We've got the chance to supply a big hobby brand with the aircraft for their first-person-view starter set: a tiny whoop, so a palm-sized quadcopter with guarded propellers, flown indoors through goggles. They take 20,000 a year and reopen the price every January. It's a mid-priced product, so cost matters a lot, but one that dies in the first week comes back to us. I want few pieces of our own, and parts we can buy from more than one source.

It's the 75 mm class, motor to motor across the diagonal. It runs on the single cell their customers already own: 3.8 V high-voltage lithium, 530 mAh, 90C, 17 x 7.1 x 60 mm, 13 g, with a GNB27 socket on its end. They want 4.5 minutes of normal flying from it. Ready to fly it should weigh no more than 55 g and pull at least three times its own weight in bursts. It has to sit in the set's case with cell and aerial fitted, in a recess 120 x 120 mm and 50 mm deep. The camera is their stock analog nano type, 14 x 14 mm with an M2 hole in each side, and the pilot must be able to set it anywhere from level to 30 degrees up. Video goes out on 5.8 GHz, control comes in on 2.4 GHz.

Beginners will fly it in living rooms, dry, up to 35 °C, and hit something every minute. Take 3 m/s into a wall or onto a hard floor as the normal bump, after which it should simply fly on. Swapping the cell or a broken propeller must need no tools. How you make it and who makes it is up to you.

## Design

**What the numbers ask for**

At 55 g each rotor carries under 14 g in hover, and three times the weight means about 41 g a rotor in bursts. The cell holds 0.53 Ah, so 4.5 minutes allows a mean draw of 0.53 x 60 / 4.5 = 7.1 A, or 27 W at 3.8 V. A bump at 3 m/s carries ½ x 0.055 x 3² = 0.25 J. That is small, but it comes hundreds of times, so I want pieces that bend and spring back.

**Fitting a 14 mm camera between four ducts**

A square layout on a 75 mm diagonal puts the rotors 53 mm apart. With 40 mm propellers in 42.5 mm bores, only 10.5 mm is left between ducts, and the camera has to sit several millimetres further forward, closer to the wall. I stretch the layout sideways instead: 58 mm across and 47.5 mm fore and aft. That leaves 15.5 mm between the bores at the rotor line and more ahead of it, where the ducts curve away. The level lens then stays about 9 mm behind the front of the guards.

The 5 mm between the front and rear bores settles the propeller. A 45 mm one with the same 1.25 mm tip gap would make the bores touch, with no wall between them. So it is a stock 40 mm three-blade propeller.

The board has the same problem. A 29.2 mm square set straight would put its corners 17 mm from the rotor axes, inside the ducts. Turned by 45 degrees, its sides stay 22.7 mm away, and its four holes fall on the centre lines, where there is room for posts.

**Motors above, propellers below**

Motors could stand on struts under the propellers, or hang from struts over them. I hang them. The struts then lie in the slower air above the disc, and thrust pushes each propeller onto its seat, so I rely on a plain tight bore on the 1.5 mm shaft, its grip still untested, and there is no screw to undo when one breaks. The price is struts that arch up to a pad 16.6 mm above the frame's underside.

The motor is a 1002 outrunner of 21,000 rpm/V. That gives 60 / (2π x 21,000) = 0.45 mN m per ampere, so 2.3 mN m at 5 A. I estimate 39 g of thrust on 5 A and 58 g on 7 A. An 8 mm stator of the same height has 0.64 of the torque (diameter squared), so about 37 g in bursts. That misses the 41 g, even before the cell sags.

Three M1.4 x 4 screws hold each motor. With 1.3 mm of pad under the head, 2.7 mm engages, the full thickness of the motor's base, and the tip stops 1.1 mm short of the coil ends.

**One moulding for rings, struts and canopy**

A cut carbon plate with separate guards and canopy means more pieces, more screws and a stiff plate that passes every knock to the motors. Printing suits a few hundred, not 20,000 a year. I make rings, struts, motor pads and canopy as one injection moulding in PA6, with a 1 mm canopy wall. Polypropylene would save some 2 g, but adhesive foam and tape hold poorly on it.

The mould sets the shape. The inside opens downward, most of it with draft, and the rings are cored from below. Three slides form the lens opening and the holes in the two cheeks. The aerial's hole and a small one in the right shoulder are raked by 35 degrees, so they are drilled in a jig rather than given slides of their own. A roof window and six slots let warm air out; in a dry room the electronics need no seal.

Each pad stands on two pairs of slender struts and an inner arm 5.8 mm wide. The three motor leads run under that arm in a wrap of cloth tape and enter the body through a notch in the duct wall.

**Closing the belly and holding the cell**

The second moulding, also PA6, is the battery tray. It continues the ducts downward, closes the body and carries the cell in two hoops, which are also the feet. The slot is 17.6 x 7.6 mm for a 17 x 7.1 mm cell. A 2 mm foam pad, squeezed by 0.7 mm, presses the cell onto the hoops. A latch would be one more thing to break. The cell slides in from the tail, and its middle lies 1 mm from the craft's centre. The hoops alone have no end stop, so a hard frontal hit could slide the cell forward. A tongue of the tray's floor, 12 mm wide and 1.4 mm thick, therefore runs between the front ducts and turns down ahead of the cell.

Tabs on the tray fill the duct notches up to 1 mm below their ceiling, so the 0.7 mm leads pass unpinched. The front notches are 4 mm wide and the rear ones 3 mm, so the tray fits only one way round. Four 1.2 x 6 thread-forming screws go 5.3 mm deep into the frame's posts. The same screws squeeze the board's silicone grommets between post and tray, so the board needs no fasteners of its own.

**Camera and aerial**

An M2 x 4 screw through each cheek is both pivot and clamp, with about 2.9 mm in the camera's thread. A rib under the roof stops the tilt at 3 degrees below level and at 33 up. With the camera level, the glass reaches down to 7.8 - 3.7 = 4.1 mm above the frame's underside. A lens opening that ended at 5.4 mm would cover part of it, so the opening goes down to 2.5 mm.

The aerial reaches about 29 mm out of its socket. Upright it would bring the height to 59 mm, too much for the case. I rake the socket aft and bend the whip further down, which gives 42 mm. A dipole is weak along its own axis, so the picture will be poorest when the craft points its nose or tail at the pilot.

**Soft edges**

Two strips of die-cut EVA foam, 3 mm wide and high, sit outside a lip under the rings. They stand only 0.4 mm proud of the rings, so they take scuffs and light touches; in a real bump the nylon ring flexes. The case would allow almost 6 mm more on each side, but I don't want that mass at the largest radius.

**Wiring, assembly, service**

One board carries the controller, four motor drives, receiver and video transmitter. The motor leads are soldered into it, and the camera plugs in with a 1 mm connector. The battery leads are pressed into two slots in the tail, and the plus lead has a fuse at the plug.

The aerial goes into the frame first. The board follows from below, with the motors already soldered on and camera and coax plugged in on the bench. Then come the camera, the motors and their wraps, the tray, the battery pad, propellers and bumpers. For repair, four screws free the tray and bare the motors' solder joints on the board's underside, and slack loops in the leads let the board down to its plugs.

**Check against the brief**

- Diagonal 75 mm: met, √(58² + 47.5²) = 75.0 mm.
- Case recess: met within 120 x 120 x 50 mm, at 108 mm wide, 107 mm long over the loop of the plus lead, and 42 mm high with cell and aerial.
- Mass: to be weighed, 35.2 g dry plus 13 g of cell is 48.2 g. That counts the board bare, so its chips may add up to 6.8 g.
- Thrust: missed by estimate. The motors could pull 4 x 58 / 48.2 = 4.8 times the weight, but that takes 28 A. The battery plug's 15 A, where the controller stops, leaves 39 x 3.75 / 5 = 29 g a rotor, 2.4 times that weight, or 2.1 times at 55 g. The customers' cells fix the plug, so motor and propeller must be rematched to pull three times the weight within 15 A. Whether any 40 mm propeller can do that is to be tested.
- 4.5 minutes: to be tested. A 7.1 A mean empties the cell completely, so keeping a fifth in reserve needs 5.7 A.
- Tilt from 0 to 30 degrees: met in angle, set with a hexagon key. At level the lower edge of the lens opening lies 1.6 mm below the glass. Seen from the front of the glass, the chin is 66 degrees below the lens's axis, and from deeper in the lens it is less. So the picture there is to be tested with their camera, and if edge or chin shows, it must drop further. Whether the two screws hold the angle through bumps is to be tested.
- Camera fit: to be tested on the first mouldings, as the bay leaves only 0.05 mm on each side of the case.
- Cell fit: met at nominal size, with 0.6 mm to spare across and 0.5 mm in height. Swollen cells are to be tried, and the hoops enlarged if they jam.
- Cell changes without tools: met, as only the push-on plug and the foam's grip hold the cell.
- Propeller changes without tools: to be tested. The push fit must hold in flight and still come off by hand.
- 5.8 GHz video and 2.4 GHz control: both on the board; picture and range to be tested.
- 3 m/s bumps: to be tested, on the rings, on the hoops, on the cell's stop and on the low strip of nose under the lens opening. Tail-first hits need testing too: the fuse ends 3 mm behind the guards' foam, so a flat wall reaches it before them, and only the grip of pad and hoops keeps the cell from sliding back. The fuse must move inside the guards' line, which the model doesn't show yet.
- 35 °C: to be tested. The board relies on moving air and won't stand long full throttle, so its controller cuts the power back as it heats up. The test has to show from what temperature.
- Few pieces of our own: met, five kinds with the board. Second sources: to be confirmed for the motors, the plugs, the fuse and the board's chips.
- Cost: not costed. The piece price at 20,000 a year, tooling included, has to be worked out before we quote, and what we can hold each January with it. I tool two mouldings and two foam shapes; apart from the board, the rest is bought.

The battery plug is my main electrical compromise. The customers' cells dictate it, and four motors at 5 A would draw 20 A through a plug rated 9 A, 15 A at peak. Against burns and fire the controller holds the cell to 9 A lasting and 15 A in bursts. Small motor plugs would be cheap and replaceable, but they would run above their catalogue's 1 A even in ordinary flight. So the motor leads are soldered to the board, which slows repairs. The temperature of the battery plug and of the soldered joints has to be measured.

The cell has no fuse of its own, so one of 12 A is soldered to the plug's plus contact. The lasting 9 A is three quarters of its rating. A burst of 15 A is a quarter above it, so how long the fuse stands one is to be tested. Only the tape keeps the motor leads out of the propellers. That stays open: its hold must be proved through repeated bumps at 35 °C, and if it peels or creeps, the arm needs a clip for the leads.

The model that follows doesn't have the rematched motor and propeller yet. The missing thrust holds up its release.

design.py (build123d, millimetres) builds the pieces and their assembly, and ends with product, the parts list, where each made piece names the folder of its shop programs. Its other words: bodies: what moves as one, the first standing still; joins: how the copies of a body hold; joints: a tree, each at 0 in the pose drawn; holds_by: the pair that keeps a setting, or hand, or load; stops: copies that meet at the end of a range; cables: drawn only; order: each copy with the way it comes from, and how far; show: about six seconds of the product at work; in_place: wound, tied or threaded where it sits; yearly: how many are made in a year; spec: the ratings, loads, sizes and flows of such a product; drives: what moves each axis; balances: it walks, flies, swims or balances. Part 1 of 2:

FILE: design.py
"""75 mm single-cell FPV quadcopter with four inverted motors in guard rings. The nose points to -y."""
import math
from functools import cache

from build123d import *


# Layout. Heights count from the frame's underside, which stands STAND above the floor.
STAND = 14.9
MOTOR_X, MOTOR_Y = 29, 23.75  # 75 mm diagonal
DRAFT = 1

# Guard rings
BORE_R, RING_R = 21.25, 24.8
LIP_R, LIP_H = 22.15, 3  # the lip locates the bumper
RING_TOP, RING_ROUND = 5.9, 1.6
GROOVE_R, GROOVE_TOP = 23.3, 4.6  # cores the ring above the bumper
WAIST_ROUND = 2
WAIST_RIBS, WAIST_RIB, WAIST_CEILING = (26.4, 36.3), 0.9, 4.8

# Motor pads, struts and arms
PAD_TOP, PAD_T, PAD_BLEND, PAD_FLAT_R, PAD_HOLE = 16.6, 1.6, 5, 3, 2.8
DOME_R, DOME_END_R, STRUT_ROUND = 22.8, 22.8, 0.4  # the crest's radius of curvature, and where it ends
DOME_UNDER = [(4.8, PAD_TOP - PAD_T), (13, 12.95), (21.5, 3.8)]  # radius, height
STRUT_OUTSIDE = [(0, 4.4), (8, 4.3), (14.5, 5.3), (18.5, 6.2), (20.2, 6.8), (20.8, 7.5), (21.1, 8.8)]  # along, across; both edges flare into the ring
STRUT_INSIDE = [(5.4, 1.3), (6.8, 1.95), (10, 2.4), (14.5, 3.2), (18.5, 4), (20.8, 4.3), (22, 3.7), (22.8, 2.2)]
STRUT_WINDOW_START = 4.9
ARM_W = 5.8
ARM_BLEND = [(20.2, 8.5), (21, 8.1), (21.9, 8.7)]  # radius, height: the hollow between the arm's root and the shoulder
NOTCH_W, NOTCH_TOP, NOTCH_MOUTH = {"front": 4, "rear": 3}, 6.4, 0.7  # the motor leads enter above the tray's tabs; the narrower rear pair keys the tray
MOUNT_CIRCLE, MOUNT_M = 6.6, 1.4  # whoop motor mount, 3 x M1.4
MOUNT_CLEAR, MOUNT_SINK_D, MOUNT_SINK, MOTOR_SCREW_L = 1.6, 2.7, 0.3, 4

# Canopy
WALL = 1
NOSE_Y, NOSE_HALF, NOSE_LEAN, NOSE_ROUND = -41.5, 8.15, 6, 3.3
TAPER_Y, TAPER_ROUND = 5, 60
TAIL_Y, TAIL_HALF, TAIL_ROUND = 29, 4.2, 3.4
ROOF_Y, ROOF_TOP, ROOF_R, ROOF_CROWN_R, ROOF_ROUND = -16, 18.3, 160, 45, 2.8
SHOULDER = [(27.4, 2), (23.2, 12), (10.5, 14.3), (6, 17)]  # x, height at the crest
SHOULDER_ROUNDS = (6, 9)
SHOULDER_Y, SHOULDER_AXIS_Z = -3, -22  # the crest falls fore and aft about this axis
SHOULDER_LEAN, SHOULDER_EDGE = 4, 2
FLANK_BLEND = [(8, -17.6, 10.2, 0.5), (8, -17.2, 12.1, 1.2), (8, -16.1, 13.4, 1.6), (8, -14.4, 14.1, 1.6), (8, -12.6, 14.6, 1.4), (7.9, -10.8, 15, 1), (7.8, -9, 15.4, 0.4)]  # x, y, z, width
WAIST_BLEND = [(24.8, -2.5, 5.3, 0.2), (25.3, -2.1, 5.6, 0.9), (25.7, -1, 5.9, 1.9), (25.7, 0, 5.9, 2.2), (25.7, 1, 5.9, 1.9), (25.3, 2.1, 5.6, 0.9), (24.8, 2.5, 5.3, 0.2)]
CHEEK_BLEND = [(8.1, -33.2, 5.9, 0.3), (8.1, -34.3, 5.9, 0.7), (8.1, -35.4, 5.8, 1.2), (8.1, -36.4, 5.3, 1.5), (8.1, -37.1, 4.2, 1.5), (8.1, -37.2, 3.1, 1.5)]
BLEND_SINK, BLEND_ROOT = 0.04, 0.4  # how far a blend's edges and its root lie under the skin
CHIN_Y, CHIN_HALF, CHIN_ROUND = (-42.2, -38.9, -35), 8.6, 3  # front, end of its bevel, and rear, where a rib ties it to the lips
CHIN_H, CHIN_DIP_HALF, CHIN_DIP_H = 2, (3.8, 5.9), 1.5
SCOOP_Y, SCOOP_HALF = (-24.8, 9), (4.5, 2.9)
SCOOP_TOP = [(-22, 20.6), (-10.5, 19.8), (9, 16)]  # y, height
SCOOP_LEAN, SCOOP_ROUND = 15, 0.9
WINDOW_W, WINDOW_Y, VENT_ROUND = 4.1, (-23.6, -14.4), 0.45
VENTS = [(-11.9, -9.1, 3.3), (-7.7, -5.2, 3.1), (-3.8, -1.7, 3), (-0.7, 0.9, 2.8), (1.7, 2.9, 2.6), (3.7, 4.7, 2.4)]  # from y, to y, width
SIDE_VENT = [(7.1, 13), (7.5, 7.4), (9.9, 9.6)]
SHOULDER_HOLE, SHOULDER_HOLE_D = (-17.7, -5.3, 9.8), 2
SHOULDER_HOLE_RAKE, SHOULDER_HOLE_TURN = 35, -40
AERIAL_AT, AERIAL_RAKE = (0, 27.6, 15), 35  # mouth of the aerial socket
BOSS_W, BOSS_H, BOSS_DEPTH = 4.6, 4.5, 7
LEAD_SLOT, LEAD_SLOT_TOP, LEAD_SLOT_FLARE = 1.3, 5.3, 0.2  # two slots in the tail's lower edge grip the battery leads

# Camera
PIVOT_Y, PIVOT_Z = -30.8, 7.8
TILT, TILT_RANGE, TILT_SPARE = 20, (0, 30), 3  # the stops lie outside the working range by more than the moulding scatters
PIVOT_M, PIVOT_CLEAR, PIVOT_DEPTH, CAMERA_SCREW_L = 2, 2.2, 3.5, 4  # a nano camera's tapped holes are shallow, so the screws engage only 1.5 d
STOP_T = 1  # the rib that ends the tilt both ways
LENS_RELIEF, LENS_RELIEF_W, LENS_RELIEF_Y = 0.3, 6, (-37, -32)  # thins the roof over the raised lens
SPARE_HOLE, SPARE_HOLE_D = (-34.2, 7.4), 1.2  # in the right cheek only
LENS_OPENING_W, LENS_OPENING_Y, LENS_OPENING_Z = 10.6, (-35.4, -43), (2.5, 16.1)  # its lower end runs round the level lens
LENS_OPENING_RAKE = 25  # of its upper edge
CAMERA_W, CASE_DEEP, CASE_FRONT, CASE_COVER = 14, 5.6, 3.2, (13, 1.1)  # nano camera, 14 x 14
BAY_Y, BAY_TOP, BAY_PLAY = (-37, -25.3), 14.2, 0.05  # the cheeks are eased inside where the case swings
LENS_D, LENS_FRONT, LENS_GLASS_D = 10, 8.4, 7.4

# Board and its mounts
BOARD_W, BOARD_T, BOARD_Z, BOARD_TURN = 29.2, 1, -3, 45
BOARD_PITCH, BOARD_HOLE, BOARD_EAR_R = 25.5, 3, 3.1  # 25.5 mm whoop pattern
GROMMET_D, GROMMET_FLANGE, GROMMET_SQUEEZE = 4.4, 0.8, 0.15
GROMMET_BORE = 2.2  # stretches over the spigot
POST_D, SPIGOT_D = 3.3, 2.4  # the spigot passes the grommet and bears on the tray
POST_PILOT, POST_PILOT_DEPTH, POST_LEAD_IN = 0.95, 6, 0.15
BRIDGE_Z, BRIDGE_T, BRIDGE_SHUT = (7, 12), 0.8, 3  # the rib that carries the front post under the window
TRAY_SCREW_D, TRAY_SCREW_L = 1.2, 6
MOTOR_PADS = [(0.4, 12.15, 180), (-12.15, -0.4, 270), (-0.4, -12.15, 0), (12.15, 0.4, 90)]  # on the board: x, y, turn
MOTOR_PAD_PITCH, MOTOR_HOLE = 1.25, 0.6  # the motor leads are soldered into these holes
PLUG_TIGHT = 0.04
CAMERA_SOCKET = (-9.35, -9.35, 315)
CAMERA_PITCH, CAMERA_SOCKET_BODY, CAMERA_SOCKET_OFFSET, CAMERA_SOCKET_TAIL = 1, (5, 2.9, 4.25), 0.45, (0.2, 0.7, 0.15)  # JST SH BM03B-SRSS-TB
CAMERA_PLUG, CAMERA_PLUG_TOP = (4, 2.8, 5), 6.3  # JST SH SHR-03V-S, and its mated height
CAMERA_NOSE_T, CAMERA_NOSE_KEY, CAMERA_NOSE_LEAD_IN = 2, 0.5, 0.2  # the part of that plug which enters the socket
BATTERY_PADS, BATTERY_HOLE = [(8.6, 12.6), (12.6, 8.6)], 1.7  # plus, minus
COAX_SOCKET, RECEIVER_PAD, RECEIVER_HOLE = (-11.45, 7.7), (-3.3, 2), 0.6
COAX_TURN = -10  # the way the coax leaves its socket
COAX_BASE, COAX_SHELL, COAX_PLUG, COAX_D = (2.6, 2.6, 0.35), (2, 1.25), (2.4, 1.9, 3), 1.1  # U.FL; the plug's diameter, mated height and reach
MOTOR_LOOP_R, CAMERA_LOOP_R, COAX_LOOP_R = 2.4, 2.2, 4.4  # slack that lets the board down to reach its plugs
COAX_LOOP_AT = (1.6, 7.4)  # y, z

# Battery tray
FLOOR_Z, TRAY_WALL = -6.4, 0.9
TRAY_HALF_X, TRAY_HALF_Y = 20.6, 21.5
TRAY_WINDOW_X = (10.4, 17.8)
TAB_PLAY = 0.2  # the tabs locate the tray in the notches; its walls have the same play under the rings
TAB_GAP = 1  # over each tab the motor leads stay unpinched, also when a landing seats the walls on the rings
HOOP_Y, HOOP_W, HOOP_LEG, HOOP_SHUT = (-12.4, 6.5), 2.4, 1.1, 3
HOOP_CORNER, HOOP_GUSSET = 0.9, (0.7, 2.2)  # the gusset's thickness and radius
HOOP_PLAY, HOOP_LEAD_IN, HOOP_RAMP = (0.6, 0.5), 0.8, 22  # room for the cell across and in height; the mouths flare toward the tail, where it goes in
CELL_PAD, CELL_PAD_ROUND, CELL_PAD_SINK = (12, 13, 2), 3, 0.8  # foam in a pocket of the floor, squeezed by 35 %, presses the cell on the hoops
CUP_D, CUP_BORE, CUP_FLOOR, CUP_CLEAR = 4.8, 3.2, 0.7, 1.4  # screw cups
CELL, CELL_ROUND, CELL_FRONT = (17, 60, 7.1), 1.5, -29  # the cell is sold apart; here the craft balances within 1 mm
CELL_STOP_W, CELL_STOP_T, CELL_STOP_LOW = 12, (1.4, 1.6), 1  # width, thickness of tongue and lip, and the lip's reach below the cell's middle
BATTERY_LEAD_D, BATTERY_LOOP_R = 1.6, 5.2  # 20 AWG silicone
CELL_SOCKET, PLUG, PLUG_PITCH, PLUG_KEY, CONTACT_D = (6.2, 3, 3.4), (8, 10, 4.6), 2.7, 1, 1  # GNB27
FUSE = (3.2, 8)  # diameter and length in its shrink tube

# Bumpers and lead wraps
FOAM_T, FOAM_W = 3, 3
FOAM_END = 39  # degrees from the ring's innermost point
FOAM_WAIST_ROUND = 3
TAPE_T, TAPE_W = 0.15, 5.2
TAPE_AT = {"front": 41, "rear": 33}  # degrees down the arm's arc
LEAD_D, LEAD_PITCH = 0.7, 0.9  # 28 AWG

# 1002 motor; depths count down from its mounting face
BASE_T, BASE_HUB_D, BASE_LOBE_D, TUBE_D, TUBE_END = 2.7, 6, 2.6, 4.8, 7.1
BEARING = (1.5, 4, 1.2)  # 681X
BEARING_AT = (0.9, TUBE_END - BEARING[2])
STATOR_D, STATOR_H, STATOR_AT, SLOTS, POLES = 10, 2, 4.6, 9, 12
TOOTH_W, YOKE_D, SHOE = 1, 5.8, 0.35
COIL_T, COIL_END = 0.45, 0.8  # the winding beside a tooth and over its ends
BELL_D, BELL_AT, BELL_H, BELL_WALL, AIR_GAP = 13.6, 4, 3.4, 0.7, 0.2
SEAT_D, SEAT_AT, SPOKES = 4.4, 9, 6
SHAFT_D, SHAFT_OUT = 1.5, 4.2
MAGNET_H, MAGNET_SHARE = 2.6, 0.85
CLIP_D, CLIP_T, CLIP_GROOVE, CLIP_AT, WASHER_T = 2.4, 0.3, 1.1, 0.4, 0.15

# Stock 40 mm whoop propeller; heights count from its seat
PROP_D, PROP_PITCH, BLADES = 40, 28, 3
HUB_D, HUB_H = 5.6, 5.2
HUB_BORE, HUB_LEAD_IN = 1.49, 0.25  # a plain bore, tight all round on the 1.5 mm shaft
BLADE = [  # radius, leading and trailing edge across, height of the chord's middle, thickness
    (2, 1.5, -1.5, -2.5, 1), (4.5, 2, -2.1, -2.5, 0.8), (8, 3.2, -3.3, -2.4, 0.6), (12, 3.9, -4.2, -2.3, 0.5),
    (15.5, 3.3, -4.3, -2.2, 0.42), (18, 1.9, -3.8, -2.15, 0.34), (19.2, 0.4, -3.1, -2.15, 0.28), (PROP_D / 2 - 0.15, -0.8, -2.4, -2.15, 0.2)]
BLADE_CAMBER, BLADE_STEEPEST, BLADE_EDGE = 0.05, 42, 0.06  # the last is the trailing edge's thickness
PROP_ANGLES = (22, 100, 58, 18)

# Video aerial
STEM_D, STEM_OUT = 2.5, 2.6
STEM_HOLE, STEM_LEAD_IN, STEM_IN, STEM_TIGHT = 3.1, 3.4, 3.5, 0.2  # the hole passes the U.FL plug, 2.9 over its corners, and grips a soft collar
SLEEVE_D, SLEEVE_L = 4.2, 10
WHIP_D, WHIP_L, WHIP_BEND = 2.8, 16.5, 23

UP = (Align.CENTER, Align.CENTER, Align.MIN)
DOWN = (Align.CENTER, Align.CENTER, Align.MAX)


def sin(degrees):
    return math.sin(math.radians(degrees))


def cos(degrees):
    return math.cos(math.radians(degrees))


def tan(degrees):
    return math.tan(math.radians(degrees))


# Rotors 1 to 4: rear right, front right, front left, rear left, as the pilot sees them
MOTORS = [(-MOTOR_X, MOTOR_Y), (-MOTOR_X, -MOTOR_Y), (MOTOR_X, -MOTOR_Y), (MOTOR_X, MOTOR_Y)]
ARMS = [Location((x, y, 0), math.degrees(math.atan2(-y, -x))) for x, y in MOTORS]  # x runs along the inner arm
ENDS = ["rear" if y > 0 else "front" for _, y in MOTORS]
SPINS = (1, -1, 1, -1)  # 1 is anticlockwise from above
MOUNT_FACE = PAD_TOP - PAD_T
DOME_CENTRE = (PAD_FLAT_R, PAD_TOP - DOME_R)
POST_R = round(BOARD_PITCH * cos(BOARD_TURN), 2)
POSTS = [(POST_R, 0), (0, POST_R), (-POST_R, 0), (0, -POST_R)]
GROMMET_Z = (BOARD_Z - GROMMET_FLANGE + GROMMET_SQUEEZE, BOARD_Z + BOARD_T + GROMMET_FLANGE - GROMMET_SQUEEZE)
TILT_STOPS = (TILT_RANGE[0] - TILT_SPARE, TILT_RANGE[1] + TILT_SPARE)
FOAM_WAIST_X = WAIST_RIBS[1] + WAIST_RIB / 2 + 0.1
TAB_TOP = NOTCH_TOP - TAB_GAP
CELL_Z = FLOOR_Z - HOOP_PLAY[1] - CELL[2] / 2
CELL_PAD_Y = sum(HOOP_Y) / 2
BATTERY_LEAD_Z = LEAD_SLOT_TOP - BATTERY_LEAD_D / 2
POLES_AT = [(way * PLUG_PITCH / 2, 0) for way in (-1, 1)]


def raked(origin, rake, way):
    """A plane whose normal rises by rake degrees toward the tail (way 1) or the nose (way -1); its y points up."""
    return Plane(origin, x_dir=(-way, 0, 0), z_dir=(0, way * cos(rake), sin(rake)))


AERIAL_PLANE = raked(AERIAL_AT, AERIAL_RAKE, 1)
SHOULDER_HOLE_PLANE = Plane(Location(SHOULDER_HOLE, SHOULDER_HOLE_TURN) * raked((0, 0, 0), SHOULDER_HOLE_RAKE, -1).location)
RAKED_HOLES = [(AERIAL_PLANE, STEM_HOLE, BOSS_DEPTH + 1, STEM_LEAD_IN), (SHOULDER_HOLE_PLANE, SHOULDER_HOLE_D, 3, None)]  # diameter, depth, countersink


def upright(part, y0, y1):
    return [e for e in part.edges() if abs(e.tangent_at(0.5).Z) > 0.9 and y0 < e.center().Y < y1]


def on_dome(radius):
    return radius, DOME_CENTRE[1] + math.sqrt(DOME_R**2 - (radius - PAD_FLAT_R) ** 2)


def swung(y, z, angle):
    """The cross plane at y, swung forward by angle about the cross axis at height z."""
    return Plane((0, y + z * sin(angle), z - z * cos(angle)), x_dir=(1, 0, 0), z_dir=(0, -cos(angle), -sin(angle)))


def drafted_block(bottom, top, z0, z1, at=(0, 0)):
    """A block from a rectangle at z0 to another at z1."""
    with BuildPart() as block:
        for size, z in ((bottom, z0), (top, z1)):
            with BuildSketch(Plane.XY.offset(z)), Locations(at):
                Rectangle(*size)
        loft(ruled=True)
    return block.part


def ducts(radius, z0, z1, lean):
    """Four cones on the rotor axes that widen upward by lean degrees."""
    cone = Solid.make_cone(radius, radius + (z1 - z0) * tan(lean), z1 - z0) if lean else Solid.make_cylinder(radius, z1 - z0)
    return [arm * Location((0, 0, z0), 180) * cone for arm in ARMS]


# ---------------------------------------------------------------- frame


@cache
def spine(inset=0, foot=LIP_H):
    """The canopy from nose to tail, inset from its outer skin."""
    with BuildPart() as sky:
        with BuildSketch(swung(ROOF_Y, ROOF_TOP - ROOF_R, 20)):
            with BuildLine():
                wide = NOSE_HALF + 3
                sag = wide**2 / (2 * ROOF_CROWN_R)
                crown = Bezier((wide, ROOF_TOP - inset - sag), (0, ROOF_TOP - inset + sag), (-wide, ROOF_TOP - inset - sag))
                Polyline(crown @ 0, ((crown @ 0).X, 2 * ROOF_TOP), ((crown @ 1).X, 2 * ROOF_TOP), crown @ 1)
            make_face()
        revolve(axis=Axis((0, ROOF_Y, ROOF_TOP - ROOF_R), (-1, 0, 0)), revolution_arc=45)
    with BuildPart() as body:
        for z in (foot, ROOF_TOP + 3):
            front = NOSE_Y + (z - LIP_H) * (tan(NOSE_LEAN) - tan(DRAFT))
            half = [(NOSE_HALF, front), (NOSE_HALF, TAPER_Y), (TAIL_HALF, TAIL_Y)]
            with BuildSketch(Plane.XY.offset(z)):
                Polygon(*half, *[(-x, y) for x, y in reversed(half)], align=None)
                if smaller := inset + (z - LIP_H) * tan(DRAFT):
                    offset(amount=-smaller, kind=Kind.INTERSECTION)
        loft(ruled=True)
        for y, radius in ((NOSE_Y, NOSE_ROUND), (TAIL_Y, TAIL_ROUND), (TAPER_Y, TAPER_ROUND)):
            fillet(upright(body.part, y - 4, y + 4), radius - inset)
        add(sky.part, mode=Mode.SUBTRACT)
        fillet(body.faces().filter_by(GeomType.REVOLUTION).edges(), ROOF_ROUND - inset)
    return body.part


@cache
def shoulders(inset=0):
    """The wings of the canopy between the ducts, inset from their outer skin."""
    with BuildPart() as body:
        with BuildSketch(swung(SHOULDER_Y, SHOULDER_AXIS_Z, 60)) as section:
            half = [(SHOULDER[0][0], SHOULDER_AXIS_Z / 2), *SHOULDER]
            Polygon(*half, *[(-x, z) for x, z in reversed(half)], align=None)
            if inset:
                offset(amount=-inset, kind=Kind.INTERSECTION)
            for (x, z), radius in zip(SHOULDER[1:3], (SHOULDER_ROUNDS[0] - inset, SHOULDER_ROUNDS[1] + inset)):
                fillet([v for v in section.vertices() if math.hypot(abs(v.X) - x, v.Y - z) < 2], radius)
        revolve(axis=Axis((0, SHOULDER_Y, SHOULDER_AXIS_Z), (-1, 0, 0)), revolution_arc=120)
        with Locations((0, 0, LIP_H)):
            Box(3 * MOTOR_X, 2 * MOTOR_Y, 2 * ROOF_TOP, align=UP, mode=Mode.INTERSECT)
        add(ducts(BORE_R + 0.05 + inset, LIP_H - 1, ROOF_TOP, SHOULDER_LEAN), mode=Mode.SUBTRACT)
        rims = [e for f in body.faces().filter_by(GeomType.CONE) if abs(f.center().Y - SHOULDER_Y) > 0.5 and f.normal_at().Z < sin(SHOULDER_LEAN + 1)
                for e in f.edges() if (e @ 0.5).Z > LIP_H + 0.1 and abs((e @ 0.5).Y) < MOTOR_Y - 0.05]
        fillet(rims, SHOULDER_EDGE - inset)
    return body.part


@cache
def room(inset=WALL):
    """The inside of the canopy, open below."""
    with BuildPart() as inside:
        add(spine(inset, -1))
        add(ducts(BORE_R + inset - 0.05, -2, ROOF_TOP, DRAFT / 2)[1:3], mode=Mode.SUBTRACT)
        add(shoulders(inset))
    return inside.part


@cache
def scoop_room():
    """Cores the roof under the vents."""
    (y0, z0), (y1, z1) = (WINDOW_Y[1] - 0.6, SCOOP_TOP[0][1] - 1.4 * WALL), (VENTS[3][1] + 0.4, ROOF_TOP - 1.6)
    with BuildPart() as pocket:
        with BuildSketch(Plane.YZ):
            Polygon((y0 - 0.3, ROOF_TOP - 4), (y1 + 0.1, ROOF_TOP - 4), (y1, z1), (y0, z0), align=None)
        extrude(amount=WINDOW_W / 2 + 0.2, both=True)
    return pocket.part


def scoop():
    """The raised part of the roof, which the window splits into two ridges."""
    foot = ROOF_TOP - 3.4
    with BuildPart() as body:
        for z in (foot, ROOF_TOP + 3):
            front, rear = (half - (z - ROOF_TOP) * tan(SCOOP_LEAN) for half in SCOOP_HALF)
            with BuildSketch(Plane.XY.offset(z)):
                Polygon((-front, SCOOP_Y[0] - 2), (front, SCOOP_Y[0] - 2), (rear, SCOOP_Y[1]), (-rear, SCOOP_Y[1]), align=None)
        loft(ruled=True)
        with BuildSketch(Plane.YZ) as side:
            with BuildLine():
                ThreePointArc(*SCOOP_TOP)
                Polyline(SCOOP_TOP[0], (SCOOP_Y[0] - 0.8, ROOF_TOP - 1.3), (SCOOP_Y[0] - 0.8, foot), (SCOOP_Y[1], foot), SCOOP_TOP[2])
            make_face()
            fillet(side.vertices().sort_by(Axis.Y)[-1], 2)
        extrude(amount=NOSE_HALF, both=True, mode=Mode.INTERSECT)
        fillet([e for e in body.edges() if abs((e @ 0.5).X) > 1 and (e @ 0.5).Z > ROOF_TOP], SCOOP_ROUND)
        with Locations((0, WINDOW_Y[0], ROOF_TOP)):
            Box(WINDOW_W, 5, 10, mode=Mode.SUBTRACT)
    return body.part


def aerial_socket():
    top, bottom = (AERIAL_PLANE.from_local_coords((0, way * BOSS_H / 2, 0)) for way in (1, -1))
    root = top - AERIAL_PLANE.z_dir * BOSS_DEPTH
    heel = TAIL_Y + 0.2
    with BuildPart() as body:
        with BuildSketch(Plane.YZ):
            Polygon((root.Y, LIP_H), (heel, LIP_H), (heel - 0.2, bottom.Z - 0.3), (top.Y, top.Z), (root.Y, root.Z), align=None)
        extrude(amount=BOSS_W, both=True)
        add(drafted_block((BOSS_W + 0.4, 20), (BOSS_W - 0.1, 20), LIP_H, ROOF_TOP, (0, AERIAL_AT[1])), mode=Mode.INTERSECT)
        fillet([e for e in body.edges() if abs((e @ 0.5).X) > 1 and (e @ 0.5).Z > LIP_H + 0.1 and (e @ 0.5).Y > root.Y + 1], 0.4)
    return body.part


def nose_foot():
    """The nose below the rings, with the chin."""
    with BuildPart() as body:
        extrude(spine().faces().sort_by(Axis.Z)[0], amount=LIP_H)
        split(bisect_by=Plane.XZ.offset(MOTOR_Y), keep=Keep.TOP)
        add(ducts(BORE_R + 0.3, -1, LIP_H + 1, 0), mode=Mode.SUBTRACT)
    front, bevel_end, rear = CHIN_Y
    with BuildPart() as chin:
        for z, smaller in ((0, 0), (CHIN_H, 0), (LIP_H, 0.65)):
            half = [(CHIN_HALF - smaller, front + smaller), (CHIN_HALF - smaller, bevel_end)]
            with BuildSketch(Plane.XY.offset(z)) as band:
                Polygon(*half, *[(-x, y) for x, y in reversed(half)], align=None)
                fillet(band.vertices().group_by(Axis.Y)[0], CHIN_ROUND - smaller)
        loft(ruled=True)
        with Locations((0, (bevel_end + rear) / 2)):
            Box(2 * CHIN_HALF, rear - bevel_end, LIP_H, align=UP)
        with BuildSketch(Plane.XZ.offset(-NOSE_Y - 0.3)):
            half = list(zip(CHIN_DIP_HALF, (CHIN_DIP_H, LIP_H + 0.4)))
            Polygon(*half, *[(-x, z) for x, z in reversed(half)], align=None)
        extrude(amount=2, mode=Mode.SUBTRACT)
    return [body.part, chin.part]


@cache
def rings():
    """The four guard rings with their lips, joined at the waists."""
    with BuildPart() as body:
        with BuildSketch(Plane.XY.offset(LIP_H)) as plan:
            with Locations(*MOTORS):
                Circle(RING_R)
            Rectangle(2 * MOTOR_X, 2 * MOTOR_Y)
            fillet([v for v in plan.vertices() if abs(v.Y) < 0.1], WAIST_ROUND)
            with Locations(*[arm * Rot(0, 0, 180) for arm in ARMS]):
                Circle(BORE_R, mode=Mode.SUBTRACT)
        extrude(amount=RING_TOP - LIP_H)
        fillet([e for e in body.edges().group_by(Axis.Z)[-1] if e.geom_type == GeomType.CIRCLE], RING_ROUND)
        with BuildSketch(Plane.XZ) as lip:
            taper = LIP_H * tan(DRAFT)
            Polygon((BORE_R + taper, 0), (LIP_R - taper, 0), (LIP_R, LIP_H), (BORE_R, LIP_H), align=None)
        with Locations(*[arm * Rot(0, 0, 180) for arm in ARMS]):
            add(Solid.revolve(Plane.XZ * lip.sketch_local.face(), 360, Axis.Z))
    return body.part


def ring_cores():
    """Grooves above the bumpers, and the pockets of the waists."""
    with BuildPart() as cores:
        with BuildSketch(Plane.XY.offset(LIP_H)):
            with Locations(*MOTORS):
                Circle(GROOVE_R)
                Circle(LIP_R, mode=Mode.SUBTRACT)
            Rectangle(2 * FOAM_WAIST_X + 2, MOTOR_Y * 1.5, mode=Mode.SUBTRACT)
            Rectangle(2 * (MOTOR_X - LIP_R * cos(FOAM_END)) + 2, 4 * MOTOR_Y, mode=Mode.SUBTRACT)
        extrude(amount=GROOVE_TOP - LIP_H)
        with BuildSketch(Plane.XY.offset(LIP_H)):
            with GridLocations(sum(WAIST_RIBS), 0, 2, 1):
                Rectangle(WAIST_RIBS[1] - WAIST_RIBS[0] - WAIST_RIB, MOTOR_Y)
            with Locations(*MOTORS):
                Circle(LIP_R, mode=Mode.SUBTRACT)
        extrude(amount=WAIST_CEILING - LIP_H)
    return cores.part.solids()


def lip_ribs():
    """The ribs between the lips, at the waists and beside the nose."""
    with BuildPart() as ribs:
        with BuildSketch():
            with Locations(*[(way * x, 0) for x in WAIST_RIBS for way in (1, -1)]):
                Rectangle(WAIST_RIB, MOTOR_Y)
            with Locations((0, CHIN_Y[2])):
                Rectangle(MOTOR_X, WAIST_RIB)
            with Locations(*MOTORS):
                Circle((BORE_R + LIP_R) / 2, mode=Mode.SUBTRACT)
        extrude(amount=LIP_H)
    return ribs.part.solids()


@cache
def spider():
    """A motor pad on its two pairs of struts and its inner arm, which runs along x."""
    with BuildSketch() as pair:
        with BuildLine():
            for way in (1, -1):
                outside = Spline(*[(x, way * y) for x, y in STRUT_OUTSIDE])
                x, y = STRUT_INSIDE[-1]
                Polyline((x, way * y), (RING_R, way * y), (RING_R, (outside @ 1).Y), outside @ 1)
                Line((0, 0), outside @ 0)
            Spline(*reversed(STRUT_INSIDE), (STRUT_WINDOW_START, 0), *[(x, -y) for x, y in STRUT_INSIDE])
        make_face()
    with BuildPart() as body:
        with BuildSketch(Plane.XZ):
            with BuildLine():
                half = math.degrees(math.asin((DOME_END_R - PAD_FLAT_R) / DOME_R)) / 2
                crest = Bezier((PAD_FLAT_R, PAD_TOP), (PAD_FLAT_R + DOME_R * tan(half), PAD_TOP), on_dome(DOME_END_R), weights=[1, cos(half), 1])
                ThreePointArc(*DOME_UNDER)
                Polyline(crest @ 0, (0, PAD_TOP), (0, MOUNT_FACE), DOME_UNDER[0])
                Polyline(crest @ 1, (DOME_END_R, DOME_UNDER[2][1]), DOME_UNDER[2])
            make_face()
        revolve(axis=Axis.Z)
        body.part = body.part.rotate(Axis.Z, 60)
        with BuildSketch() as plan:
            with PolarLocations(0, 2, 120, 240):
                add(pair.sketch)
            Rectangle(RING_R, ARM_W, align=(Align.MIN, Align.CENTER))
            Circle(MOUNT_CIRCLE / 2)
            fillet([v for v in plan.vertices() if v.X < -4 and abs(v.Y) < 1], PAD_BLEND)
            fillet([v for v in plan.vertices() if 2 < v.X < MOUNT_CIRCLE and abs(abs(v.Y) - ARM_W / 2) < 0.01], PAD_BLEND)
        extrude(plan.sketch, amount=2 * PAD_TOP, mode=Mode.INTERSECT)
        crest = [e for f in body.faces() if f.geom_type in (GeomType.TORUS, GeomType.REVOLUTION) and f.normal_at().Z > 0 for e in f.edges()]
        fillet([e for e in crest if e.geom_type != GeomType.CIRCLE], STRUT_ROUND)
        with Locations((0, 0, PAD_TOP)):
            Hole(PAD_HOLE / 2)
            with PolarLocations(MOUNT_CIRCLE / 2, 3, 60):
                CounterBoreHole(MOUNT_CLEAR / 2, MOUNT_SINK_D / 2, MOUNT_SINK)
    return body.part


def arm_blend():
    """Fills the hollow between an arm's root and the shoulder, over the notch."""
    (r0, _), _, (r1, _) = ARM_BLEND
    with BuildPart() as blend:
        with BuildSketch(Plane.XZ):
            with BuildLine():
                ThreePointArc(*ARM_BLEND)
                Polyline(ARM_BLEND[2], (r1, RING_TOP), (r0, NOTCH_TOP + 1), ARM_BLEND[0])
            make_face()
        extrude(amount=ARM_W / 2 - STRUT_ROUND - 0.05, both=True)
    return blend.part


def cove(first, second, stations):
    """A hollow blend of changing width along the crease between two solids, and its mirror image."""
    creases, sections = new_edges(first, second, combined=first + second), []
    for *near, width in stations:
        crease = min(creases, key=lambda edge: edge.distance_to(tuple(near)))
        corner = crease.closest_points(tuple(near))[0]
        across = Plane(corner, z_dir=crease.tangent_at(corner))
        a, b = (min(body.faces(), key=lambda face: face.distance_to(corner)).normal_at(corner) for body in (first, second))
        start, end = ((body.shell().closest_points(corner + (other - out * other.dot(out)).normalized() * width)[0] - out * BLEND_SINK).project_to_plane(across)
                      for body, out, other in ((first, a, b), (second, b, a)))
        inward = -(a + b).normalized()
        with BuildLine(mode=Mode.PRIVATE) as section:
            Bezier(start, corner + inward * BLEND_SINK, end)
            Polyline(end, end - b * BLEND_ROOT, corner + inward * 1.5 * BLEND_ROOT, start - a * BLEND_ROOT, start)
        sections.append(Face(section.wire()))
    with BuildPart() as blend:
        loft(sections)
        mirror(about=Plane.YZ)
    return blend.part.solids()


def cheek_blends():
    """They end flush with the underside of the rings."""
    with BuildPart() as blends:
        add(cove(spine(), rings(), CHEEK_BLEND))
        extrude(blends.faces().group_by(Axis.Z)[0], amount=1, dir=(0, 0, -1))
        split(bisect_by=Plane.XY.offset(LIP_H))
    return blends.part.solids()


def notch(end):
    """The gap in a duct's wall under the arm. Its ceiling rises toward the duct, so the leads enter over no edge."""
    with BuildPart() as gap:
        with BuildSketch(Plane.XZ), Locations((BORE_R, 0)):
            Polygon((-2, -1), (2, -1), (2, NOTCH_TOP), (0, NOTCH_TOP), (-2, NOTCH_TOP + NOTCH_MOUTH), align=None)
        extrude(amount=NOTCH_W[end], both=True)
        wide, taper = NOTCH_W[end], 2 * tan(DRAFT)
        add(drafted_block((6, wide + (NOTCH_TOP + 2) * taper), (6, wide - taper), -2, NOTCH_TOP + 1, (BORE_R, 0)), mode=Mode.INTERSECT)
    return gap.part


def lead_slots():
    """The battery leads are pressed into these from below."""
    mouth, throat, top = LEAD_SLOT / 2 + LEAD_SLOT_FLARE, LEAD_SLOT / 2 + (LEAD_SLOT_TOP - LIP_H) * tan(DRAFT), LEAD_SLOT / 2
    half = [(mouth, LIP_H - 1), (mouth, LIP_H), (throat, LIP_H + 2 * LEAD_SLOT_FLARE), (top, LEAD_SLOT_TOP)]
    with BuildPart() as slots:
        with BuildSketch(Plane.XZ.offset(-TAIL_Y + WALL)), Locations(*POLES_AT):
            Polygon(*half, *[(-x, z) for x, z in reversed(half)], align=None)
        extrude(amount=2 * WALL, both=True)
    return slots.part.solids()


def camera_bay():
    """The room in which the camera's case swings, open below."""
    (y0, y1), wide, more = BAY_Y, CAMERA_W + 2 * BAY_PLAY, 2 * (BAY_TOP + 1) * tan(DRAFT / 2)
    return drafted_block((wide + more, y1 - y0 + more), (wide, y1 - y0), -1, BAY_TOP, (0, (y0 + y1) / 2))


def window_blade():
    """The room between the roof's window and the top of the front post."""
    lean = 2 * (ROOF_TOP - BRIDGE_Z[1]) * tan(BRIDGE_SHUT)
    return drafted_block((WINDOW_W + 0.2 - lean, 1.4 * POST_D - lean), (WINDOW_W + 0.2, 1.4 * POST_D), BRIDGE_Z[1], ROOF_TOP, POSTS[3])


def posts():
    """The posts that hang from the canopy and take the tray's screws."""
    with BuildPart() as body:
        with Locations(*[(x, y, GROMMET_Z[1]) for x, y in POSTS]):
            tall = ROOF_TOP - GROMMET_Z[1]
            Cone(POST_D / 2, POST_D / 2 + tall * tan(DRAFT / 2), tall, align=UP)
        add(drafted_block((2 * NOSE_HALF, BRIDGE_T), (2 * NOSE_HALF, BRIDGE_T + 2 * (ROOF_TOP - BRIDGE_Z[0]) * tan(DRAFT / 2)), BRIDGE_Z[0], ROOF_TOP, POSTS[3]))
        add(window_blade(), mode=Mode.SUBTRACT)
        with BuildPart(mode=Mode.INTERSECT):
            add([spine(WALL / 2, -2), shoulders(WALL / 2)])
            Box(2 * MOTOR_X, MOTOR_Y / 2, 2 * LIP_H + 2)
        with Locations(*[(x, y, GROMMET_Z[0]) for x, y in POSTS]):
            tall = GROMMET_Z[1] - GROMMET_Z[0]
            Cone(SPIGOT_D / 2, SPIGOT_D / 2 + tall * tan(DRAFT / 2), tall, align=UP)
            Cylinder(POST_PILOT / 2, POST_PILOT_DEPTH, align=UP, mode=Mode.SUBTRACT)
            Cone(POST_PILOT / 2 + POST_LEAD_IN, POST_PILOT / 2, 3 * POST_LEAD_IN, align=UP, mode=Mode.SUBTRACT)
        chamfer([e for e in body.edges().filter_by(GeomType.CIRCLE).group_by(Axis.Z)[0] if e.radius > POST_PILOT], POST_LEAD_IN)
    return body.part.solids()


def tilt_stop():
    """A rib from cheek to cheek. The top of the camera's case meets its rear edge when lowered, and its front edge when raised."""
    high, (low, up) = CAMERA_W / 2, TILT_STOPS
    rear = high - STOP_T * sin(low)
    front, bottom = (high * cos(low) - rear * cos(up)) / sin(up - low), (rear * sin(up) - high * sin(low)) / sin(up - low)
    with BuildPart() as rib:
        add(drafted_block((2 * NOSE_HALF, STOP_T), (2 * NOSE_HALF, STOP_T + 0.1), PIVOT_Z + bottom, ROOF_TOP, (0, PIVOT_Y + front + STOP_T / 2)))
        add(spine(WALL / 2, -2), mode=Mode.INTERSECT)
    return rib.part


def lens_relief():
    y0, y1 = LENS_RELIEF_Y
    with BuildPart() as relief:
        add(drafted_block((LENS_RELIEF_W + 0.2, y1 - y0 + 0.2), (LENS_RELIEF_W, y1 - y0), ROOF_TOP - 4, ROOF_TOP, (0, (y0 + y1) / 2)))
        add(spine(WALL - LENS_RELIEF), mode=Mode.INTERSECT)
    return relief.part


def roof_openings():
    with BuildPart() as cuts:
        for openings, z in (([(*WINDOW_Y, WINDOW_W)], ROOF_TOP - 1.5), (VENTS, ROOF_TOP - 3)):
            with BuildSketch(Plane.XY.offset(z)):
                for y0, y1, width in openings:
                    with Locations((0, (y0 + y1) / 2)):
                        RectangleRounded(width, y1 - y0, VENT_ROUND)
            extrude(amount=ROOF_TOP / 2)
        with BuildSketch(Plane.XY.offset(ROOF_TOP / 2)) as vents:
            Polygon(*SIDE_VENT, align=None)
            fillet(vents.vertices(), 0.4)
            mirror(about=Plane.YZ)
        extrude(amount=ROOF_TOP / 2, dir=(0, 0, 1))
    return cuts.part.solids()


def lens_opening():
    (inner, outer), (bottom, top) = LENS_OPENING_Y, LENS_OPENING_Z
    with BuildPart() as cut:
        for y in LENS_OPENING_Y:
            more, rise = (inner - y) * tan(DRAFT / 2), (inner - y) * tan(LENS_OPENING_RAKE)
            with BuildSketch(Plane.XZ.offset(-y)), Locations((0, (bottom - more + top + rise) / 2)):
                SlotOverall(top + rise - bottom + more, LENS_OPENING_W + 2 * more, rotation=90)
        loft(ruled=True)
    return cut.part


def cheek_holes(way, reach):
    """The holes of the left (way 1) or right (way -1) cheek."""
    holes = [((PIVOT_Y, PIVOT_Z), PIVOT_CLEAR)] + ([(SPARE_HOLE, SPARE_HOLE_D)] if way < 0 else [])
    return [Solid.make_cylinder(d / 2, reach, Plane((way * (NOSE_HALF - WALL - 0.6), y, z), z_dir=(way, 0, 0))) for (y, z), d in holes]


@cache
def frame_body():
    """The frame without its side holes."""
    with BuildPart() as frame:
        add(spine())
        add(ducts(BORE_R + 0.1, 0, RING_TOP - RING_ROUND - 0.1, 0), mode=Mode.SUBTRACT)
        add(scoop())
        add(aerial_socket())
        add(shoulders())
        add(rings())
        add(nose_foot())
        add(cove(spine(), shoulders(), FLANK_BLEND))
        add(cove(shoulders(), rings(), WAIST_BLEND))
        add(cheek_blends())
        add(lip_ribs())
        with Locations(*ARMS):
            add([spider(), arm_blend()])
        add(room(), mode=Mode.SUBTRACT)
        add([scoop_room(), lens_relief(), camera_bay(), *lead_slots()], mode=Mode.SUBTRACT)
        add(ring_cores(), mode=Mode.SUBTRACT)
        add([arm * notch(end) for arm, end in zip(ARMS, ENDS)], mode=Mode.SUBTRACT)
        add(posts())
        add(tilt_stop())
        add(roof_openings(), mode=Mode.SUBTRACT)
    return frame.part


@cache
def make_frame():
    with BuildPart() as frame:
        add(frame_body())
        add([lens_opening(), *cheek_holes(1, 2), *cheek_holes(-1, 2)], mode=Mode.SUBTRACT)
        for plane, diameter, depth, sink in RAKED_HOLES:
            with BuildSketch(plane.offset(1)):
                Circle(diameter / 2)
            extrude(amount=-depth - 1, mode=Mode.SUBTRACT)
            if sink:
                with Locations(plane.offset(0.5)):
                    Cone(sink / 2 - 0.5, sink / 2 + 0.5, 1, align=DOWN, mode=Mode.SUBTRACT)
    return frame.part


# ---------------------------------------------------------------- battery tray


def hoop_slice(y, wide, top):
    """A block with the slanting side faces of a hoop."""
    return drafted_block((wide, HOOP_W), (wide + 2 * (top + STAND) * tan(DRAFT), HOOP_W + 2 * (top + STAND) * tan(HOOP_SHUT)), -STAND, top, (0, y))


def hoop_blade(y):
    """The room inside a hoop, which flares toward the tail and runs up through the floor."""
    bottom, top = CELL_Z - CELL[2] / 2, FLOOR_Z + TRAY_WALL + 1
    with BuildPart() as blade:
        land = HOOP_W / 2 - HOOP_LEAD_IN
        for along in (-HOOP_W, land, HOOP_W):
            flare = max(along - land, 0) * tan(HOOP_RAMP)
            x = (CELL[0] + HOOP_PLAY[0]) / 2 + flare
            half = [(x, bottom - flare), (x + (top + 1 - bottom + flare) * tan(DRAFT / 2), top + 1)]
            with BuildSketch(Plane.XZ.offset(-y - along)) as mouth:
                Polygon(*half, *[(-x, z) for x, z in reversed(half)], align=None)
                fillet(mouth.vertices().group_by(Axis.Y)[0], CELL_ROUND - 0.3 + flare)
        loft(ruled=True)
        add(hoop_slice(y, 2 * CELL[0], top), mode=Mode.INTERSECT)
    return blade.part


def hoop(y):
    """A hoop with cut corners; a gusset at each leg's root points to the other hoop."""
    wide, way, (thick, radius) = CELL[0] + HOOP_PLAY[0] + 2 * HOOP_LEG, math.copysign(1, CELL_PAD_Y - y), HOOP_GUSSET
    with BuildPart() as body:
        add(hoop_slice(y, wide, FLOOR_Z))
        chamfer(body.edges().group_by(Axis.Z)[0].filter_by(Axis.Y), HOOP_CORNER)
        root = y + way * HOOP_W / 2
        for x in (wide / 2 - thick + 0.2, -wide / 2 - 0.2):
            with BuildSketch(Plane.YZ.offset(x)):
                with BuildLine():
                    toe, heel = (root + way * (radius + 0.4), FLOOR_Z), (root + way * 0.2, FLOOR_Z - radius)
                    RadiusArc(toe, heel, -way * 1.5 * radius)
                    Polyline(heel, (root, FLOOR_Z), toe)
                make_face()
            extrude(amount=thick, dir=(1, 0, 0))
    return body.part


def pad_pocket(wall=0):
    """The pocket of the cell's pad or, with a wall, the floor that is raised over it."""
    with BuildPart() as pocket:
        for z, more in ((FLOOR_Z, wall + 0.2), (FLOOR_Z + CELL_PAD_SINK + wall, wall + 0.1)):
            with BuildSketch(Plane.XY.offset(z)), Locations((0, CELL_PAD_Y)):
                RectangleRounded(CELL_PAD[0] + 2 * more, CELL_PAD[1] + 2 * more, CELL_PAD_ROUND + more)
        loft(ruled=True)
    return pocket.part


def cell_stop():
    """A tongue of the floor between the front ducts, whose lip ends the cell's way forward."""
    (tongue, lip), low, root = CELL_STOP_T, CELL_Z - CELL_STOP_LOW, 2.5 - TRAY_HALF_Y
    lean = (FLOOR_Z - low) * tan(DRAFT)
    with BuildPart() as body:
        with BuildSketch(Plane.YZ) as side:
            Polygon((root, FLOOR_Z), (root, FLOOR_Z + tongue), (CELL_FRONT - lip, FLOOR_Z + tongue), (CELL_FRONT - lip, FLOOR_Z),
                    (CELL_FRONT - lip + lean, low), (CELL_FRONT - lean, low), (CELL_FRONT, FLOOR_Z), align=None)
            fillet([v for v in side.vertices() if abs(v.X - CELL_FRONT) < 0.01], 0.8)
        extrude(amount=CELL_STOP_W / 2, both=True)
    return body.part


def cup_bore():
    top = GROMMET_Z[0] - CUP_FLOOR
    return Location((0, 0, FLOOR_Z)) * Solid.make_cone(CUP_BORE / 2 + (top - FLOOR_Z) * tan(DRAFT), CUP_BORE / 2, top - FLOOR_Z)


def tray_wall(end):
    """The part of the tray that continues a duct, with the tab that fills its notch."""
    with BuildPart() as wall:
        with BuildSketch(Plane.XZ):
            taper = (TAB_TOP - FLOOR_Z) * tan(DRAFT / 2)
            Polygon((BORE_R, FLOOR_Z), (BORE_R + TRAY_WALL + 0.05, FLOOR_Z), (BORE_R + TRAY_WALL + 0.05 - taper, TAB_TOP), (BORE_R + taper, TAB_TOP), align=None)
        revolve(axis=Axis.Z)
        with BuildPart(mode=Mode.INTERSECT):
            with Locations((0, 0, -TAB_PLAY)):
                Box(3 * BORE_R, 3 * BORE_R, -FLOOR_Z, align=DOWN)
            wide = NOTCH_W[end] - 2 * TAB_PLAY
            add(drafted_block((4, wide + 2 * NOTCH_TOP * tan(DRAFT)), (4, wide), -TAB_PLAY, TAB_TOP, (-BORE_R, 0)))
    return wall.part


@cache
def make_tray():
    with BuildPart() as tray:
        with BuildSketch(Plane.XY.offset(FLOOR_Z)):
            Rectangle(2 * TRAY_HALF_X, 2 * TRAY_HALF_Y)
            with Locations(*MOTORS):
                Circle(BORE_R + TRAY_WALL / 2, mode=Mode.SUBTRACT)
            with BuildSketch(mode=Mode.SUBTRACT) as windows:
                with GridLocations(sum(TRAY_WINDOW_X), 0, 2, 1):
                    Rectangle(TRAY_WINDOW_X[1] - TRAY_WINDOW_X[0], TRAY_HALF_Y * 1.5)
                with Locations(*MOTORS):
                    Circle(BORE_R + TRAY_WALL + 0.4, mode=Mode.SUBTRACT)
                fillet(windows.vertices(), 0.8)
        extrude(amount=TRAY_WALL)
        add([arm * Rot(0, 0, 180) * tray_wall(end) for arm, end in zip(ARMS, ENDS)])
        lean = 2 * (TAB_TOP - FLOOR_Z) * tan(DRAFT)
        add(drafted_block((2 * TRAY_HALF_X, 2 * TRAY_HALF_Y), (2 * TRAY_HALF_X - lean, 2 * TRAY_HALF_Y - lean), FLOOR_Z, TAB_TOP + 0.1), mode=Mode.INTERSECT)
        rise = GROMMET_Z[0] - FLOOR_Z
        with Locations(*[(x, y, FLOOR_Z) for x, y in POSTS]):
            Cone(CUP_D / 2 + rise * tan(DRAFT), CUP_D / 2, rise, align=UP)
        add(cell_stop())
        with Locations(*POSTS):
            add(cup_bore(), mode=Mode.SUBTRACT)
            Cylinder(CUP_CLEAR / 2, -2 * FLOOR_Z, mode=Mode.SUBTRACT)
        add(pad_pocket(TRAY_WALL))
        add(pad_pocket(), mode=Mode.SUBTRACT)
        for y in HOOP_Y:
            add(hoop(y))
            add(hoop_blade(y), mode=Mode.SUBTRACT)
    return tray.part


@cache
def make_cell_pad():
    """Foam, as cut, with its adhesive face up."""
    with BuildPart() as pad:
        with BuildSketch():
            RectangleRounded(*CELL_PAD[:2], CELL_PAD_ROUND)
        extrude(amount=CELL_PAD[2])
    return pad.part


# ---------------------------------------------------------------- bumper


@cache
def make_bumper():
    """One side's foam strip; its origin lies midway between that side's rotors."""
    with BuildPart() as strip:
        with BuildSketch() as plan:
            with GridLocations(0, 2 * MOTOR_Y, 1, 2):
                Circle(LIP_R + 0.05 + FOAM_W)
            with Locations((FOAM_WAIST_X - MOTOR_X, 0)):
                Rectangle(2 * FOAM_W, MOTOR_Y)
            fillet([v for v in plan.vertices() if abs(v.X - (FOAM_WAIST_X - MOTOR_X + FOAM_W)) < 0.01], FOAM_WAIST_ROUND / 2)
            with GridLocations(0, 2 * MOTOR_Y, 1, 2):
                Circle(LIP_R + 0.05, mode=Mode.SUBTRACT)
            waist, end = FOAM_WAIST_X - MOTOR_X, (-2 * RING_R * cos(FOAM_END), MOTOR_Y + 2 * RING_R * sin(FOAM_END))
            Polygon((waist, -MOTOR_Y), (waist, MOTOR_Y), (0, MOTOR_Y), end, (end[0], -end[1]), (0, -MOTOR_Y), align=None, mode=Mode.SUBTRACT)
            fillet([v for v in plan.vertices() if v.X < -RING_R / 2], 0.8)
        extrude(amount=FOAM_T)
    return strip.part


# ---------------------------------------------------------------- board


def board_holes():
    return [(a * BOARD_PITCH / 2, b * BOARD_PITCH / 2) for a in (1, -1) for b in (1, -1)]


def motor_holes(pads):
    x, y, turn = pads
    return [(x + k * MOTOR_PAD_PITCH * cos(turn), y + k * MOTOR_PAD_PITCH * sin(turn)) for k in (-1, 0, 1)]


def board_outline():
    with BuildSketch() as outline:
        Rectangle(BOARD_W, BOARD_W)
        with Locations(*board_holes()):
            Circle(BOARD_EAR_R)
        fillet([v for v in outline.vertices() if abs(max(abs(v.X), abs(v.Y)) - BOARD_W / 2) < 0.01], 1)
    return outline.sketch


@cache
def make_board():
    with BuildPart() as board:
        with BuildSketch():
            add(board_outline())
            with Locations(*board_holes()):
                Circle(BOARD_HOLE / 2, mode=Mode.SUBTRACT)
            with Locations(*[hole for pads in MOTOR_PADS for hole in motor_holes(pads)]):
                Circle(MOTOR_HOLE / 2, mode=Mode.SUBTRACT)
            with Locations(*BATTERY_PADS):
                Circle(BATTERY_HOLE / 2, mode=Mode.SUBTRACT)
            with Locations(RECEIVER_PAD):
                Circle(RECEIVER_HOLE / 2, mode=Mode.SUBTRACT)
        extrude(amount=BOARD_T)
    return board.part

# ---------------------------------------------------------------- bought: motor


def tube(outer, inner, top, length):
    """A ring that hangs from depth top."""
    with BuildPart() as ring:
        with BuildSketch(Plane.XY.offset(-top)):
            Circle(outer / 2)
            Circle(inner / 2, mode=Mode.SUBTRACT)
        extrude(amount=-length)
    return ring.part


def make_motor_base():
    with BuildPart() as base:
        with BuildSketch() as plan:
            Circle(BASE_HUB_D / 2)
            with PolarLocations(MOUNT_CIRCLE / 2, 3, 60):
                Circle(BASE_LOBE_D / 2)
            fillet([v for v in plan.vertices() if abs(math.hypot(v.X, v.Y) - BASE_HUB_D / 2) < 0.01 and abs(v.Y) > 0.01], 1)
        extrude(amount=-BASE_T)
        Cylinder(TUBE_D / 2, TUBE_END, align=DOWN)
        Cylinder(BEARING[1] / 2 - 0.4, TUBE_END, align=DOWN, mode=Mode.SUBTRACT)
        Cylinder(BEARING[1] / 2, BEARING_AT[0] + BEARING[2], align=DOWN, mode=Mode.SUBTRACT)
        with Locations((0, 0, -BEARING_AT[1])):
            Cylinder(BEARING[1] / 2, BEARING[2], align=DOWN, mode=Mode.SUBTRACT)
        with PolarLocations(MOUNT_CIRCLE / 2, 3, 60):
            Cylinder(MOUNT_M / 2, BASE_T, align=DOWN, mode=Mode.SUBTRACT)
    return base.part


def make_motor_bearing():
    return tube(BEARING[1], BEARING[0] + 0.02, 0, BEARING[2])


def make_motor_stator():
    with BuildPart() as stack:
        with BuildSketch(Plane.XY.offset(-STATOR_AT)):
            Circle(STATOR_D / 2)
            Circle(STATOR_D / 2 - SHOE, mode=Mode.SUBTRACT)
            with PolarLocations(STATOR_D / 2, SLOTS, 180 / SLOTS):
                Rectangle(2, 0.7, mode=Mode.SUBTRACT)
            with PolarLocations((YOKE_D + STATOR_D) / 4 - SHOE / 2, SLOTS):
                Rectangle((STATOR_D - YOKE_D) / 2, TOOTH_W)
            Circle(YOKE_D / 2)
            Circle(TUBE_D / 2, mode=Mode.SUBTRACT)
        extrude(amount=-STATOR_H)
    return stack.part


def make_motor_winding():
    """Nine coils, joined at their inner ends by the star point."""
    with BuildPart() as coil:
        with BuildSketch(Plane.YZ.offset(YOKE_D / 2 + 0.05)), Locations((0, -STATOR_AT - STATOR_H / 2)):
            RectangleRounded(TOOTH_W + 2 * COIL_T, STATOR_H + 2 * COIL_END, 0.9)
        extrude(amount=(STATOR_D - YOKE_D) / 2 - SHOE - 0.2)
        fillet(coil.faces().sort_by(Axis.X)[-1].edges(), 0.4)
        with Locations((STATOR_D / 3, 0, -STATOR_AT)):
            Box(STATOR_D / 2, TOOTH_W, STATOR_H, align=DOWN, mode=Mode.SUBTRACT)
    with BuildPart() as winding:
        with PolarLocations(0, SLOTS):
            add(coil.part)
        add(tube(YOKE_D + 0.8, TUBE_D + 0.4, STATOR_AT - 0.5, 0.4))
    return winding.part


def make_motor_flux_ring():
    with BuildPart() as ring:
        add(tube(BELL_D, BELL_D - 2 * BELL_WALL, BELL_AT, BELL_H))
        chamfer(ring.edges().group_by(Axis.Z)[-1].sort_by(SortBy.LENGTH)[-1], 0.15)
    return ring.part


def make_motor_magnet():
    """One of the twelve curved poles."""
    with BuildPart() as magnet:
        with BuildSketch(Plane.XZ), Locations((STATOR_D / 2 + AIR_GAP, -BELL_AT - 0.3)):
            Rectangle((BELL_D - STATOR_D) / 2 - BELL_WALL - AIR_GAP, MAGNET_H, align=(Align.MIN, Align.MAX))
        revolve(axis=Axis.Z, revolution_arc=MAGNET_SHARE * 360 / POLES)
    return magnet.part


def make_motor_cap():
    rim, inside = BELL_AT + BELL_H, BELL_D / 2 - BELL_WALL
    with BuildPart() as cap:
        with BuildSketch(Plane.XZ):
            Polygon((SHAFT_D / 2, -SEAT_AT), (SEAT_D / 2, -SEAT_AT), (SEAT_D / 2, 0.3 - SEAT_AT), (inside - 0.1, -rim - 0.8), (BELL_D / 2, -rim - 0.2), (BELL_D / 2, -rim),
                    (inside, -rim), (inside, 0.45 - rim), (inside - 0.5, 0.45 - rim), (inside - 0.5, -rim - 0.3), (1.2, -rim - 0.6), (1.2, -TUBE_END - 0.05), (SHAFT_D / 2, -TUBE_END - 0.05), align=None)
        revolve(axis=Axis.Z)
        with BuildSketch() as windows:
            Circle(inside - 0.7)
            Circle(SEAT_D / 2 + 0.4, mode=Mode.SUBTRACT)
            with PolarLocations(BELL_D / 4, SPOKES):
                Rectangle(BELL_D / 2, 0.7, mode=Mode.SUBTRACT)
            fillet(windows.vertices(), 0.5)
        extrude(amount=-SEAT_AT, mode=Mode.SUBTRACT)
    return cap.part


def make_motor_shaft():
    with BuildPart() as shaft:
        with Locations((0, 0, -0.1)):
            Cylinder(SHAFT_D / 2, SEAT_AT + SHAFT_OUT - 0.1, align=DOWN)
        chamfer(shaft.edges().group_by(Axis.Z)[0], 0.2)
        add(tube(SHAFT_D + 1, CLIP_GROOVE, CLIP_AT, CLIP_T), mode=Mode.SUBTRACT)
    return shaft.part


def make_motor_washer():
    return tube(CLIP_D, SHAFT_D, CLIP_AT + CLIP_T, WASHER_T)


def make_motor_clip():
    with BuildPart() as clip:
        add(tube(CLIP_D, CLIP_GROOVE, CLIP_AT, CLIP_T))
        Box(CLIP_D, 0.8, 2 * BASE_T, align=(Align.MIN, Align.CENTER, Align.CENTER), mode=Mode.SUBTRACT)
    return clip.part


# ---------------------------------------------------------------- bought: propellers


def aerofoil(station, hand, side):
    """The back (side 1) or face (side -1) of a blade's section as (across, height), from the nose: NACA four-digit thickness on a cambered chord."""
    radius, lead, trail, height, thick = station
    slope = min(PROP_PITCH / (2 * math.pi * radius), tan(BLADE_STEEPEST))
    chord = Vector(hand * (trail - lead), slope * (trail - lead))
    nose, up = Vector(hand * (lead + trail) / 2, height) - chord / 2, chord.normalized().rotate(Axis.Z, -90 * hand)
    points = []
    for x in ((k / 8) ** 2 for k in range(9)):
        half = 5 * thick * (0.2969 * math.sqrt(x) - 0.126 * x - 0.3516 * x**2 + 0.2843 * x**3 - 0.1036 * x**4) + x * BLADE_EDGE / 2
        points.append(nose + chord * x + up * (4 * BLADE_CAMBER * chord.length * x * (1 - x) + side * half))
    return Edge.make_spline(points, parameters=list(range(len(points))))


def propeller(hand):
    """hand 1 lifts when it turns anticlockwise, seen from above."""
    with BuildPart() as blade:
        for station in BLADE:
            back, face = aerofoil(station, hand, 1), aerofoil(station, hand, -1)
            with BuildSketch(Plane.YZ.offset(station[0])):
                with BuildLine():
                    add([back, face])
                    Line(back @ 1, face @ 1)
                make_face()
        loft()
    with BuildPart() as prop:
        with BuildSketch(Plane.XZ):
            end, bore = HUB_D / 2 - HUB_H / 2 * tan(DRAFT), HUB_BORE / 2
            Polygon((bore + HUB_LEAD_IN, 0), (bore, -HUB_LEAD_IN), (bore, -HUB_H), (end, -HUB_H), (HUB_D / 2, -HUB_H / 2), (end, 0), align=None)
        revolve(axis=Axis.Z)
        with PolarLocations(0, BLADES):
            add(blade.part)
    return prop.part


@cache
def make_propeller_ccw():
    return propeller(1)


@cache
def make_propeller_cw():
    return propeller(-1)


# ---------------------------------------------------------------- bought: the rest


def screw(d, length, head_d, head_h, socket=None):
    """A round-headed screw with a cross recess, or with a hexagon socket of that size."""
    with BuildPart() as part:
        Cylinder(head_d / 2, head_h, align=UP)
        fillet(part.edges().group_by(Axis.Z)[-1], head_h * 0.75)
        Cylinder(d / 2, length, align=DOWN)
        chamfer(part.edges().group_by(Axis.Z)[0], d / 8)
        with BuildSketch(Plane.XY.offset(head_h)):
            if socket:
                RegularPolygon(socket / 2, 6, major_radius=False)
            else:
                Rectangle(head_d * 0.6, 0.35)
                Rectangle(0.35, head_d * 0.6)
        extrude(amount=-head_h * 0.75, mode=Mode.SUBTRACT)
    return part.part


def make_motor_screw():
    return screw(MOUNT_M, MOTOR_SCREW_L, 2.4, 0.7)


def make_camera_screw():
    return screw(PIVOT_M, CAMERA_SCREW_L, 3.5, 1.1, socket=1.3)


def make_tray_screw():
    return screw(TRAY_SCREW_D, TRAY_SCREW_L, 2.4, 0.6)


def make_grommet():
    with BuildPart() as grommet:
        add(tube(GROMMET_D, GROMMET_BORE, -BOARD_T - GROMMET_FLANGE, BOARD_T + 2 * GROMMET_FLANGE))
        fillet(grommet.edges().filter_by(GeomType.CIRCLE).group_by(SortBy.RADIUS)[-1], 0.3)
        add(tube(GROMMET_D + 1, BOARD_HOLE, -BOARD_T, BOARD_T), mode=Mode.SUBTRACT)
    return grommet.part
